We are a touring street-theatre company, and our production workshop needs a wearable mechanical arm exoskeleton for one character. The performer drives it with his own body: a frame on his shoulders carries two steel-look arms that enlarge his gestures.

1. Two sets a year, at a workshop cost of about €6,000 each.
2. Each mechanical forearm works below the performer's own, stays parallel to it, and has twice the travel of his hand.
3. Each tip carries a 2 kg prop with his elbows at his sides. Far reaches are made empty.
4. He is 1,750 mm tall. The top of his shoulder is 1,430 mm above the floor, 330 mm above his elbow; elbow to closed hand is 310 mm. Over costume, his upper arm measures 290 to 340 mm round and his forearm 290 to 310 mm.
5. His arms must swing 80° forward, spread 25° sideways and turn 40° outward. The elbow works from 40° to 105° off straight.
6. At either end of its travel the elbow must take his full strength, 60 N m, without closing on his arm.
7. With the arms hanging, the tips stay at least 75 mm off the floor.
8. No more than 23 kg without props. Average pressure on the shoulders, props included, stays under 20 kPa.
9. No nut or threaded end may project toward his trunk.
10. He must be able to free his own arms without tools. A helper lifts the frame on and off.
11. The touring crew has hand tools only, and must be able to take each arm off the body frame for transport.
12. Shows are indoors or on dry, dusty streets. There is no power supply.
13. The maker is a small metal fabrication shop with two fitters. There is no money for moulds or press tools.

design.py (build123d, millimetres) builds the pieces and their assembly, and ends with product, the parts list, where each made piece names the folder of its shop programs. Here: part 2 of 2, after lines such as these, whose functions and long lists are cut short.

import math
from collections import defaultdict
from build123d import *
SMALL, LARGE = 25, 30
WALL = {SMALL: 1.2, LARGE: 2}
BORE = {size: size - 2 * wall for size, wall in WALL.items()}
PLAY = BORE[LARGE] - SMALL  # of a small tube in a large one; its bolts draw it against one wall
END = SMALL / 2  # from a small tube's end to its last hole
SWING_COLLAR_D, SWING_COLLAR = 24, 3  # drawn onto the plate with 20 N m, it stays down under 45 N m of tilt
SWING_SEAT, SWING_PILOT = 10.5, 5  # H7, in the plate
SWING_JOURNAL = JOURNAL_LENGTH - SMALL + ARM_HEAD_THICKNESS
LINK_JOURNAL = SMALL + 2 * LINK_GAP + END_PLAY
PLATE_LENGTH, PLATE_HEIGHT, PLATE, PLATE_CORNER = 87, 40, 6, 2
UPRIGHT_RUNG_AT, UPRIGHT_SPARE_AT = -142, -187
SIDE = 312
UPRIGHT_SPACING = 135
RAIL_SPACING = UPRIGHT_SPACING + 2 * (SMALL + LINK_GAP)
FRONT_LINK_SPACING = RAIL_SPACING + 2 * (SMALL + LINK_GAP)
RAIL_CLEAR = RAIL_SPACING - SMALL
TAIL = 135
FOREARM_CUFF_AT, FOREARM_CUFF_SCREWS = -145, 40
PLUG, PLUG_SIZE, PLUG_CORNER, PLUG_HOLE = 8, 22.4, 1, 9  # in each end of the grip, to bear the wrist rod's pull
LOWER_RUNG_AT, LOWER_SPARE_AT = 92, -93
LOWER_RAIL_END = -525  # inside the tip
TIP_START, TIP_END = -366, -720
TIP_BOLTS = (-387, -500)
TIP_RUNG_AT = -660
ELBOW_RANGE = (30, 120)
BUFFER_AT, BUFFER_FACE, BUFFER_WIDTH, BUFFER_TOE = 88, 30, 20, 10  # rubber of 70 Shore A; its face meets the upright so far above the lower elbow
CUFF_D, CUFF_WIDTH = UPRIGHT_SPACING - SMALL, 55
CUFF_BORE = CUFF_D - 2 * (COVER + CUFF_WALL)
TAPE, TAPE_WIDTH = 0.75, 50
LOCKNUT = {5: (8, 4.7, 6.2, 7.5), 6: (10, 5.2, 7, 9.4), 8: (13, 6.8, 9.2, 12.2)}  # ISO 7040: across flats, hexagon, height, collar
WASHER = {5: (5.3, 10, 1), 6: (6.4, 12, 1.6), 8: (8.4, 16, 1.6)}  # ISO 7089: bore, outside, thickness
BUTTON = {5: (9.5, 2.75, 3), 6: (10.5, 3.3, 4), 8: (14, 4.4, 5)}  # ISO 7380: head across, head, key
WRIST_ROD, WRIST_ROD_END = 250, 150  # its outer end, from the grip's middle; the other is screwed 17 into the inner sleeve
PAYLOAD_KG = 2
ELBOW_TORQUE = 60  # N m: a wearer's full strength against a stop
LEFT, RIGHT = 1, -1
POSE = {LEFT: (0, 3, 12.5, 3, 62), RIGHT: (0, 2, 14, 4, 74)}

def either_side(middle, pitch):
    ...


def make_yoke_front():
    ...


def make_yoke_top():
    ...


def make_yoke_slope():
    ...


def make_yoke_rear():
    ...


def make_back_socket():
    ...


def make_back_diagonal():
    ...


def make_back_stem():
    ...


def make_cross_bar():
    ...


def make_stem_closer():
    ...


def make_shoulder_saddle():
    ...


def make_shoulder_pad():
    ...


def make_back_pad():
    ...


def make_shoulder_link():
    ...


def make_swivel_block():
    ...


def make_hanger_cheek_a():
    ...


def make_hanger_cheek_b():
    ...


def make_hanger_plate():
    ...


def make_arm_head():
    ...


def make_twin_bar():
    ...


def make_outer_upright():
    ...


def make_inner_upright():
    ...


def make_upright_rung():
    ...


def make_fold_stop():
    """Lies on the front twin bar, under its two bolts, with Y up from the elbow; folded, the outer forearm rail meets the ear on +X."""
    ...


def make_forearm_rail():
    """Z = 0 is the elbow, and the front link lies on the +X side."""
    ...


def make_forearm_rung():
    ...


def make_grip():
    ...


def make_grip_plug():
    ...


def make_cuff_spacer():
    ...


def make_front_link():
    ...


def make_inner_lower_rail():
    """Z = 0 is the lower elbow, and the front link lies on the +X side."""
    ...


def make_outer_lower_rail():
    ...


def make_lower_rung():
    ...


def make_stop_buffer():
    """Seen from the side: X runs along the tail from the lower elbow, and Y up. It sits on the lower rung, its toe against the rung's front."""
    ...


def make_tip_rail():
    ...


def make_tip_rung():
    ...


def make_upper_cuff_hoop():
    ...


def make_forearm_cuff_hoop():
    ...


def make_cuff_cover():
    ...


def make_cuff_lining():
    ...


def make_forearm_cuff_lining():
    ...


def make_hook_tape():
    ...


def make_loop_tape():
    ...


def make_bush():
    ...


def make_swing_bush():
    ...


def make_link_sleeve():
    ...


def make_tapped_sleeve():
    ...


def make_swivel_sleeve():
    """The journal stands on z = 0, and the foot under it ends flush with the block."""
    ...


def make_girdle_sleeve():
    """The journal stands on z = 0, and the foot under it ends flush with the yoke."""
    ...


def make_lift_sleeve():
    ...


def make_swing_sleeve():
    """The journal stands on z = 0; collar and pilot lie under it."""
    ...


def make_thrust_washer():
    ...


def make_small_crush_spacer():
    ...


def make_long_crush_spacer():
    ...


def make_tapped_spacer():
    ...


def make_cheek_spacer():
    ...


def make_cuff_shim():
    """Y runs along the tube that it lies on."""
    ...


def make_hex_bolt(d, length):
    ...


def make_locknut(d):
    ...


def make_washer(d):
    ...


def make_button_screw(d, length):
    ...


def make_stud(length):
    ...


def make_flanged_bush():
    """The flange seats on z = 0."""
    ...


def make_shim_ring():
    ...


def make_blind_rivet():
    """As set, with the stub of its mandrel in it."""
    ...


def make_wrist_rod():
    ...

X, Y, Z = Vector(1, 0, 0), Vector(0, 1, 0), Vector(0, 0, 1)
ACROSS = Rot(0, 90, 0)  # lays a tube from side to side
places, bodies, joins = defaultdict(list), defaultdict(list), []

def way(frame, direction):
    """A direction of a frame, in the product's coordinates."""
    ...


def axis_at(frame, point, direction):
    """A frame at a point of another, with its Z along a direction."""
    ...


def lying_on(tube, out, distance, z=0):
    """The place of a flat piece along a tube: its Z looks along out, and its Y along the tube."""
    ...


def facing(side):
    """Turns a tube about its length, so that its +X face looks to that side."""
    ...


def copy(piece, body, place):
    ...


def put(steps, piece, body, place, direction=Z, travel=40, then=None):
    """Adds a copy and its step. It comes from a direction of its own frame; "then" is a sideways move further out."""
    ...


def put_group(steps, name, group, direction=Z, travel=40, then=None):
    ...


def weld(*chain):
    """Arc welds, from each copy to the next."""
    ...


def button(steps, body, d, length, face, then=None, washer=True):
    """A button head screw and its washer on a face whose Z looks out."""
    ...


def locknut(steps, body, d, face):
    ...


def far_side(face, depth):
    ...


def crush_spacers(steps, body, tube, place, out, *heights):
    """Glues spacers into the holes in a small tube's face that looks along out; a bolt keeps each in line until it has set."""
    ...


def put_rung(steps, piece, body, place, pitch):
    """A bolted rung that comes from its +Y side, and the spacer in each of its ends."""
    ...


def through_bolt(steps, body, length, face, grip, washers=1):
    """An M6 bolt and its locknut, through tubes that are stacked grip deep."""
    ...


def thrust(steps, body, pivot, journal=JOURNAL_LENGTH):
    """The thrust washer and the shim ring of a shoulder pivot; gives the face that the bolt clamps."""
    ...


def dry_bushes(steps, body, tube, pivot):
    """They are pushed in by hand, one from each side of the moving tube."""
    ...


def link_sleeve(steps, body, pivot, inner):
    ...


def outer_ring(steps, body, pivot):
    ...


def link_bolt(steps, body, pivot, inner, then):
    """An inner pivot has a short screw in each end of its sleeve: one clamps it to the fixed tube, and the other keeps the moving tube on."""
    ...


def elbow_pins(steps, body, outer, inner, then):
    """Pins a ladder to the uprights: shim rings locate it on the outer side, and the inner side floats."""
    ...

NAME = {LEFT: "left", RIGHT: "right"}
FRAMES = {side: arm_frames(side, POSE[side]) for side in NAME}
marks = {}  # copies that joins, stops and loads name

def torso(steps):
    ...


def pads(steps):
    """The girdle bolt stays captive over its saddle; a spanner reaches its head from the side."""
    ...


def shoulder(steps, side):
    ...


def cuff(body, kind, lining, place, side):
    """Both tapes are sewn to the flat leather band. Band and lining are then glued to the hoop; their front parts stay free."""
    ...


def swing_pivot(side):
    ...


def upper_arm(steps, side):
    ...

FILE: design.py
def upright_rung(steps, side):
    """It is bolted last, so that the inner upright has settled where the two ladders hold it."""
    body, frame = f"{NAME[side]} upper arm", FRAMES[side]["upright"]
    put_rung(steps, "Upright rung", body, frame * Pos(0, SMALL, UPRIGHT_RUNG_AT), UPRIGHT_SPACING)
    for x in either_side(0, UPRIGHT_SPACING):
        through_bolt(steps, body, 65, axis_at(frame, (x, 1.5 * SMALL, UPRIGHT_RUNG_AT), Y), 2 * SMALL)


def pivots(frame, spacing, z, side):
    """The outer and the inner pivot on two fixed tubes that stand spacing apart."""
    return [axis_at(frame, (s * (spacing + SMALL) / 2, 0, z), s * X) for s in (side, -side)]


def ladder(body, frame, rails, rung_piece, rung_at, plugged=False):
    """Two drilled rails, each a piece and its place, welded to one rung; bars through their holes keep them in line in the jig."""
    steps, across = [], frame * Pos(0, 0, rung_at) * ACROSS
    middle_rung = put(steps, rung_piece, body, across)
    if plugged:  # welded in, and dressed flush
        for end in (across, across * Rot(180, 0, 0)):
            weld(put(steps, "Grip plug", body, end * Pos(0, 0, RAIL_CLEAR / 2 - PLUG)), middle_rung)
    welded = [copy(piece, body, place) for piece, place in rails]
    steps += [{"put": [rail], "from": (place.position - frame.position).normalized(), "travel": 40} for rail, (_, place) in zip(welded, rails)]
    weld(welded[0], middle_rung, welded[1])
    return steps, welded, middle_rung


def rail_places(frame, side):
    """The outer and the inner rail, each with its +X face looking out."""
    return [frame * Pos(s * RAIL_SPACING / 2, 0, 0) * facing(s) for s in (side, -side)]


def forearm(steps, side):
    body, frame, upright = f"{NAME[side]} forearm", FRAMES[side]["elbow"], FRAMES[side]["upright"]
    group, rails, _ = ladder(body, frame, [("Forearm rail", place) for place in rail_places(frame, side)], "Grip", -SIDE, plugged=True)
    marks[side, "forearm rail"] = rails[0]
    elbows = pivots(upright, UPRIGHT_SPACING, 0, side)
    for rail, place, pivot in zip(rails, rail_places(frame, side), elbows):
        dry_bushes(group, body, rail, pivot)
        crush_spacers(group, body, rail, place, Y, TAIL - END)
    at_cuff = frame * Pos(0, 0, FOREARM_CUFF_AT)
    for rail, s, piece in zip(rails, (side, -side), ("Long crush spacer", "Tapped spacer")):
        spacer = at_cuff * Pos(s * (RAIL_SPACING / 2 - SMALL), 0, 0) * facing(s)
        put(group, "Cuff spacer", body, spacer, Y)
        for z in either_side(0, FOREARM_CUFF_SCREWS):
            joins.append([put(group, piece, body, lying_on(spacer, X, -BORE[SMALL] / 2, z), travel=2 * SMALL + 5), rail, "glue"])
        put(group, "Cuff shim", body, lying_on(at_cuff, s * X, CUFF_D / 2), -Z, 20)
    put_group(group, f"{NAME[side]} forearm cuff", cuff(body, "Forearm", "Forearm cuff lining", at_cuff, side), way(frame, Z), 90)
    seat = math.sqrt(CUFF_BORE ** 2 - BUTTON[6][0] ** 2) / 2  # the rim of each head bears on the hoop
    for z in either_side(0, FOREARM_CUFF_SCREWS):
        outer, inner = pivots(at_cuff, RAIL_SPACING, z, side)
        button(group, body, 6, 65, axis_at(at_cuff, (side * seat, 0, z), -side * X), washer=False)
        locknut(group, body, 6, outer)
        button(group, body, 6, 16, axis_at(at_cuff, (-side * seat, 0, z), side * X), washer=False)
        button(group, body, 6, 16, inner)
    put_group(steps, f"{NAME[side]} forearm", group, way(frame, -Z), 220)
    elbow_pins(steps, f"{NAME[side]} upper arm", *elbows, way(upright, Y) * 80)
    put_rung(steps, "Forearm rung", body, frame * Pos(0, SMALL, TAIL - END), RAIL_SPACING)
    for x in either_side(0, RAIL_SPACING):
        through_bolt(steps, body, 65, axis_at(frame, (x, -SMALL / 2, TAIL - END), -Y), 2 * SMALL)


def lower_frame(steps, side):
    body, frame, upright = f"{NAME[side]} lower frame", FRAMES[side]["lower"], FRAMES[side]["upright"]
    pair = list(zip(("Outer lower rail", "Inner lower rail"), rail_places(frame, side)))
    group, rails, lower_rung = ladder(body, frame, pair, "Lower rung", LOWER_RUNG_AT)
    elbows = pivots(upright, UPRIGHT_SPACING, -SIDE, side)
    for rail, (_, place), pivot in zip(rails, pair, elbows):
        dry_bushes(group, body, rail, pivot)
        crush_spacers(group, body, rail, place, Y, *TIP_BOLTS)
    for piece, s in (("Outer upright", side), ("Inner upright", -side)):
        place = frame * Plane((s * UPRIGHT_SPACING / 2 - BUFFER_WIDTH / 2, 0, 0), x_dir=Z, z_dir=X).location
        marks[side, piece, "buffer"] = put(group, "Stop buffer", body, place, Y)
        joins.append([marks[side, piece, "buffer"], lower_rung, "glue"])
    over = frame * Pos(0, -PLAY / 2, 0)  # the bolts bear on the lower rails, through the tip's upper wall
    tip, _, marks[side, "tip"] = ladder(body, over, [("Tip rail", over * Pos(x, 0, 0)) for x in either_side(0, RAIL_SPACING)], "Tip rung", TIP_RUNG_AT)
    put_group(group, f"{NAME[side]} tip", tip, way(frame, -Z), TIP_START - LOWER_RAIL_END + 10)
    for x in either_side(0, RAIL_SPACING):
        for z in TIP_BOLTS:
            through_bolt(group, body, 45, axis_at(frame, (x, -SMALL / 2, z), -Y), SMALL + WALL[LARGE], washers=2)
    put_group(steps, f"{NAME[side]} lower frame", group, way(upright, -Z), 120)
    elbow_pins(steps, f"{NAME[side]} upper arm", *elbows, way(upright, -Z) * 80)


def front_links(steps, side):
    name, frames = NAME[side], FRAMES[side]
    wrists, feet = pivots(frames["elbow"], RAIL_SPACING, -SIDE, side), pivots(frames["lower"], RAIL_SPACING, -SIDE, side)
    for which, s, wrist, foot in zip(("outer", "inner"), (side, -side), wrists, feet):
        body, group = f"{name} {which} link", []
        link = put(group, "Front link", body, frames["wrist"] * Pos(s * FRONT_LINK_SPACING / 2, 0, 0) * facing(s))
        for pivot, fixed in ((wrist, "forearm"), (foot, "lower frame")):
            dry_bushes(group, body, link, pivot)
            link_sleeve(steps, f"{name} {fixed}", pivot, which == "inner")
        put(steps, "Shim ring", f"{name} forearm", wrist)
        put_group(steps, body, group, way(wrist, Z), 40)
        outer_ring(steps, f"{name} forearm", wrist)
        link_bolt(steps, f"{name} lower frame", foot, which == "inner", way(frames["lower"], Y) * 60)
    put(steps, "Wrist rod", f"{name} forearm", axis_at(frames["elbow"], (side * WRIST_ROD_END, 0, -SIDE), side * X), travel=WRIST_ROD)
    outer, inner = (wrist * Pos(0, 0, LINK_JOURNAL) for wrist in wrists)
    button(steps, f"{name} forearm", 8, 16, inner)
    locknut(steps, f"{name} forearm", 8, outer)


def hang_arm(steps, side):
    arm, body, pivot = [], f"{NAME[side]} hanger", swing_pivot(side)
    for stage in (upper_arm, forearm, lower_frame, front_links, upright_rung):
        stage(arm, side)
    put(steps, "Swing sleeve", body, pivot, travel=SWING_PILOT + 5)
    below = way(FRAMES[side]["swing"], -Z) * 100
    put_group(steps, f"{NAME[side]} arm", arm, way(pivot, Z), SWING_JOURNAL + 2, below)
    button(steps, body, 8, 45, thrust(steps, body, pivot, SWING_JOURNAL), below)
    locknut(steps, body, 8, far_side(pivot, SWING_COLLAR + PLATE))


order = []
torso(order)
for side in NAME:
    shoulder(order, side)
    hang_arm(order, side)
pads(order)

# All that the frame allows, from the arm hanging straight and with the other joints as worn: each range ends just before two pieces meet.
# A wearer uses about girdle -20 to 20, swivel -20 to 45, lift 0 to 30 and swing -25 to 90 of it: the lift axis lies outside his shoulder,
# so his arm slides in its cuffs as it lifts. In all of that an arm's links clear each other; drawn in or back, it ends on him or on the torso frame.
AXES = ("girdle", "swivel", "lift", "swing", "elbow")
SWIVEL_IN = {LEFT: -68, RIGHT: -53}  # the left arm meets the back frame, the right one the left arm
RANGES = {side: ((-55, 48), (SWIVEL_IN[side], 84), (0, 218), (-122, 122), ELBOW_RANGE) for side in NAME}

# The wearer holds every axis, through the cuffs and the grip. Let go, the elbow falls onto its buffers, lift and swing hang plumb, and the swivel
# rests by its own friction. The leaning girdle bears 2 N m, about all that its friction holds, so it may creep round
UPRIGHT_AXES = AXES[:2]


def arm_joints(side):
    name, frames = NAME[side], FRAMES[side]
    chain = ["frame", *(f"{name} {link}" for link in ("shoulder link", "swivel block", "hanger", "upper arm", "forearm"))]
    directions = (side * Z, side * Z, -side * Y, -X, -X)
    joints = []
    for axis, ends, on, moves, direction, posed in zip(AXES, RANGES[side], chain, chain[1:], directions, POSE[side]):
        at = swing_pivot(side) if axis == "swing" else frames[axis]
        joints.append({"name": f"{name} {axis}", "type": "hinge", "on": on, "moves": moves, "at": at.position, "axis": way(frames[axis], direction),
                       "range": [end - posed for end in ends], "holds_by": "hand" if axis in UPRIGHT_AXES else "posed"})
    joints.append({"name": f"{name} lower elbow", "type": "hinge", "on": f"{name} upper arm", "moves": f"{name} lower frame",
                   "at": frames["lower"].position, "axis": way(frames["lower"], -X)})
    for which, pivot in zip(("outer", "inner"), pivots(frames["elbow"], RAIL_SPACING, -SIDE, side)):
        joints.append({"name": f"{name} {which} wrist", "type": "hinge", "on": f"{name} forearm", "moves": f"{name} {which} link",
                       "at": pivot.position, "axis": way(frames["wrist"], X)})
    return joints


def arm_loops(side):
    name, lower = NAME[side], FRAMES[side]["lower"]
    return [{"between": [f"{name} {which} link", f"{name} lower frame"], "at": pivot.position, "axis": way(lower, X)}
            for which, pivot in zip(("outer", "inner"), pivots(lower, RAIL_SPACING, -SIDE, side))]


def elbow_stops(side):
    """Straightened, the two buffers lie on the uprights; folded, the outer forearm rail meets the stop on the twin bars."""
    straight, folded = (end - POSE[side][-1] for end in ELBOW_RANGE)
    pairs = [(straight, [marks[side, upright, "buffer"], marks[side, upright]]) for upright in ("Outer upright", "Inner upright")]
    pairs += [(folded, [marks[side, "forearm rail"], marks[side, "fold stop"]])]
    return [{"joint": f"{NAME[side]} elbow", "at": at, "between": pair} for at, pair in pairs]


def both_arms(seconds, *angles):
    return {"move": {f"{NAME[side]} {axis}": angle - posed for side in NAME for axis, angle, posed in zip(AXES, angles, POSE[side])}, "seconds": seconds}


GALVANISED = ("Yoke front", "Yoke top", "Yoke slope", "Yoke rear", "Back socket", "Back diagonal", "Back stem", "Stem closer", "Shoulder link",
              "Swivel block", "Hanger cheek A", "Hanger cheek B", "Arm head", "Twin bar", "Outer upright", "Inner upright",
              "Upright rung", "Forearm rail", "Forearm rung", "Grip", "Cuff spacer", "Front link", "Outer lower rail", "Inner lower rail",
              "Lower rung", "Grip plug", "Cuff shim", "Small crush spacer", "Long crush spacer", "Tapped spacer", "Cheek spacer")
MADE = [(GALVANISED, "mild steel S235", "zinc steel"),
        (("Hanger plate",), "steel C45", "zinc steel"),
        (("Fold stop",), "structural steel S355", "zinc steel"),
        (("Cross bar", "Tip rail", "Tip rung"), "mild steel S235", "blackened steel"),
        (("Girdle sleeve", "Swivel sleeve", "Lift sleeve", "Swing sleeve"), "alloy steel 42CrMo4", "blackened steel"),
        (("Link sleeve", "Tapped sleeve"), "stainless steel 304", "stainless steel"),
        (("Bush", "Swing bush"), "phosphor bronze", "bronze"),
        (("Thrust washer",), "acetal (POM)", "white plastic"),
        (("Upper cuff hoop", "Forearm cuff hoop"), "aluminium 5052-H32", "aluminium"),
        (("Shoulder saddle",), "aluminium 5052-H32", "black paint"),
        (("Cuff cover",), "leather", "#b08a3e leather"),
        (("Stop buffer",), "rubber NR", "#a4a8ac rubber"),
        (("Cuff lining", "Forearm cuff lining", "Shoulder pad", "Back pad"), "foam", "black foam")]
BOLTS = ((6, 45), (6, 65), (6, 75), (6, 90), (8, 16), (8, 70), (8, 80), (8, 110))
BUTTON_SCREWS = ((5, 35), (6, 16), (6, 65), (8, 16), (8, 45), (8, 75))
pieces = {name: {"folder": name.lower().replace(" ", "_"), "material": material, "finish": finish} for names, material, finish in MADE for name in names}
pieces |= {f"Bolt M{d}x{length}": {"bought": f"ISO4017 M{d}x{length}"} for d, length in BOLTS}
pieces |= {f"Button screw M{d}x{length}": {"bought": f"ISO7380 M{d}x{length}", "finish": "zinc steel"} for d, length in BUTTON_SCREWS}
pieces |= {f"Washer M{d}": {"bought": f"ISO7089 M{d}"} for d in WASHER}
pieces |= {f"Locknut M{d}": {"bought": f"ISO7040 M{d}"} for d in LOCKNUT}
pieces |= {f"Stud M5x{length}": {"bought": f"STUD M5x{length}"} for length in (12, 40)}
pieces |= {f"{kind} tape": {"bought": f"sew-on {kind.lower()} tape {TAPE_WIDTH} mm, low profile, 20 N/cm2 in shear", "material": "fabric",
                            "finish": "#b08a3e fabric", "grams": 2} for kind in ("Hook", "Loop")}
pieces |= {"Wrist rod": {"bought": f"ROD M8x{WRIST_ROD}"},
           "Flanged bush": {"bought": "flanged plain bush 12 x 14 x 9, flange 20, plastic", "material": "filled pa6 with solid lubricant",
                            "finish": "dark grey plastic", "grams": 0.77},
           "Shim ring": {"bought": "shim ring 12 x 18 x 1, steel, DIN 988", "material": "steel strip, cold rolled", "finish": "steel", "grams": 1.11},
           "Blind rivet": {"bought": "blind rivet 4 x 8, dome, aluminium, grip 3 to 5", "material": "aluminium AlMg3.5", "finish": "aluminium",
                           "grams": 0.7, "set": True}}


def copies(name, piece):
    return [place * piece for place in places[name]]


if __name__ == "__main__":
    assembly = Compound(children=[
        *copies("Yoke front", make_yoke_front()),  # Yoke front
        *copies("Yoke top", make_yoke_top()),  # Yoke top
        *copies("Yoke slope", make_yoke_slope()),  # Yoke slope
        *copies("Yoke rear", make_yoke_rear()),  # Yoke rear
        *copies("Back socket", make_back_socket()),  # Back socket
        *copies("Back diagonal", make_back_diagonal()),  # Back diagonal
        *copies("Back stem", make_back_stem()),  # Back stem
        *copies("Stem closer", make_stem_closer()),  # Stem closer
        *copies("Shoulder link", make_shoulder_link()),  # Shoulder link
        *copies("Swivel block", make_swivel_block()),  # Swivel block
        *copies("Hanger cheek A", make_hanger_cheek_a()),  # Hanger cheek A
        *copies("Hanger cheek B", make_hanger_cheek_b()),  # Hanger cheek B
        *copies("Hanger plate", make_hanger_plate()),  # Hanger plate
        *copies("Arm head", make_arm_head()),  # Arm head
        *copies("Twin bar", make_twin_bar()),  # Twin bar
        *copies("Outer upright", make_outer_upright()),  # Outer upright
        *copies("Inner upright", make_inner_upright()),  # Inner upright
        *copies("Upright rung", make_upright_rung()),  # Upright rung
        *copies("Fold stop", make_fold_stop()),  # Fold stop
        *copies("Forearm rail", make_forearm_rail()),  # Forearm rail
        *copies("Forearm rung", make_forearm_rung()),  # Forearm rung
        *copies("Grip", make_grip()),  # Grip
        *copies("Cuff spacer", make_cuff_spacer()),  # Cuff spacer
        *copies("Front link", make_front_link()),  # Front link
        *copies("Outer lower rail", make_outer_lower_rail()),  # Outer lower rail
        *copies("Inner lower rail", make_inner_lower_rail()),  # Inner lower rail
        *copies("Lower rung", make_lower_rung()),  # Lower rung
        *copies("Stop buffer", make_stop_buffer()),  # Stop buffer
        *copies("Grip plug", make_grip_plug()),  # Grip plug
        *copies("Cuff shim", make_cuff_shim()),  # Cuff shim
        *copies("Small crush spacer", make_small_crush_spacer()),  # Small crush spacer
        *copies("Long crush spacer", make_long_crush_spacer()),  # Long crush spacer
        *copies("Tapped spacer", make_tapped_spacer()),  # Tapped spacer
        *copies("Cheek spacer", make_cheek_spacer()),  # Cheek spacer
        *copies("Cross bar", make_cross_bar()),  # Cross bar
        *copies("Tip rail", make_tip_rail()),  # Tip rail
        *copies("Tip rung", make_tip_rung()),  # Tip rung
        *copies("Link sleeve", make_link_sleeve()),  # Link sleeve
        *copies("Tapped sleeve", make_tapped_sleeve()),  # Tapped sleeve
        *copies("Girdle sleeve", make_girdle_sleeve()),  # Girdle sleeve
        *copies("Swivel sleeve", make_swivel_sleeve()),  # Swivel sleeve
        *copies("Lift sleeve", make_lift_sleeve()),  # Lift sleeve
        *copies("Swing sleeve", make_swing_sleeve()),  # Swing sleeve
        *copies("Bush", make_bush()),  # Bush
        *copies("Swing bush", make_swing_bush()),  # Swing bush
        *copies("Thrust washer", make_thrust_washer()),  # Thrust washer
        *copies("Upper cuff hoop", make_upper_cuff_hoop()),  # Upper cuff hoop
        *copies("Forearm cuff hoop", make_forearm_cuff_hoop()),  # Forearm cuff hoop
        *copies("Cuff cover", make_cuff_cover()),  # Cuff cover
        *copies("Cuff lining", make_cuff_lining()),  # Cuff lining
        *copies("Forearm cuff lining", make_forearm_cuff_lining()),  # Forearm cuff lining
        *copies("Shoulder saddle", make_shoulder_saddle()),  # Shoulder saddle
        *copies("Shoulder pad", make_shoulder_pad()),  # Shoulder pad
        *copies("Back pad", make_back_pad()),  # Back pad
        *copies("Hook tape", make_hook_tape()),  # Hook tape
        *copies("Loop tape", make_loop_tape()),  # Loop tape
        *copies("Flanged bush", make_flanged_bush()),  # Flanged bush
        *copies("Shim ring", make_shim_ring()),  # Shim ring
        *copies("Bolt M6x45", make_hex_bolt(6, 45)),  # Bolt M6x45
        *copies("Bolt M6x65", make_hex_bolt(6, 65)),  # Bolt M6x65
        *copies("Bolt M6x75", make_hex_bolt(6, 75)),  # Bolt M6x75
        *copies("Bolt M6x90", make_hex_bolt(6, 90)),  # Bolt M6x90
        *copies("Bolt M8x16", make_hex_bolt(8, 16)),  # Bolt M8x16
        *copies("Bolt M8x70", make_hex_bolt(8, 70)),  # Bolt M8x70
        *copies("Bolt M8x80", make_hex_bolt(8, 80)),  # Bolt M8x80
        *copies("Bolt M8x110", make_hex_bolt(8, 110)),  # Bolt M8x110
        *copies("Washer M5", make_washer(5)),  # Washer M5
        *copies("Washer M6", make_washer(6)),  # Washer M6
        *copies("Washer M8", make_washer(8)),  # Washer M8
        *copies("Locknut M5", make_locknut(5)),  # Locknut M5
        *copies("Locknut M6", make_locknut(6)),  # Locknut M6
        *copies("Locknut M8", make_locknut(8)),  # Locknut M8
        *copies("Stud M5x12", make_stud(12)),  # Stud M5x12
        *copies("Stud M5x40", make_stud(40)),  # Stud M5x40
        *copies("Button screw M5x35", make_button_screw(5, 35)),  # Button screw M5x35
        *copies("Button screw M6x16", make_button_screw(6, 16)),  # Button screw M6x16
        *copies("Button screw M6x65", make_button_screw(6, 65)),  # Button screw M6x65
        *copies("Button screw M8x16", make_button_screw(8, 16)),  # Button screw M8x16
        *copies("Button screw M8x45", make_button_screw(8, 45)),  # Button screw M8x45
        *copies("Button screw M8x75", make_button_screw(8, 75)),  # Button screw M8x75
        *copies("Wrist rod", make_wrist_rod()),  # Wrist rod
        *copies("Blind rivet", make_blind_rivet()),  # Blind rivet
    ])

    product = {
        "name": "Wearable arm exoskeleton",
        "yearly": 2,
        "pieces": pieces,
        "bodies": bodies,
        "joins": joins,
        "joints": [joint for side in NAME for joint in arm_joints(side)],
        "loops": [loop for side in NAME for loop in arm_loops(side)],
        "stops": [stop for side in NAME for stop in elbow_stops(side)],
        "drives": [],  # the wearer powers every axis
        "tools": [{"on": marks[side, "tip"], "at": (FRAMES[side]["lower"] * Pos(0, -PLAY / 2, TIP_RUNG_AT)).position, "payload_kg": PAYLOAD_KG} for side in NAME],
        "carries": [{"on": [marks[side, "tip"]], "newtons": 10 * PAYLOAD_KG} for side in NAME],
        "spec": {"grams": 19000,
                 "loads": [{"joint": f"{name} elbow", "newton_metres": ELBOW_TORQUE} for name in NAME.values()]},
        "order": order,
        "show": [both_arms(1.0, 0, 4, 14, 10, 115),
                 both_arms(1.2, -15, 22, 14, 70, 40),
                 both_arms(1.2, 10, 30, 30, 25, 70),
                 both_arms(1.1, 0, 4, 13, 0, 45),
                 both_arms(0.8, 0, 4, 13, 0, 100),
                 {"move": {f"{NAME[side]} {axis}": 0 for side in NAME for axis in AXES}, "seconds": 1.2}],
        "stands": False,
        "mounted": ["Shoulder pad-1", "Shoulder pad-2"],  # worn, not fixed: the pads only lie on the wearer's shoulders
    }
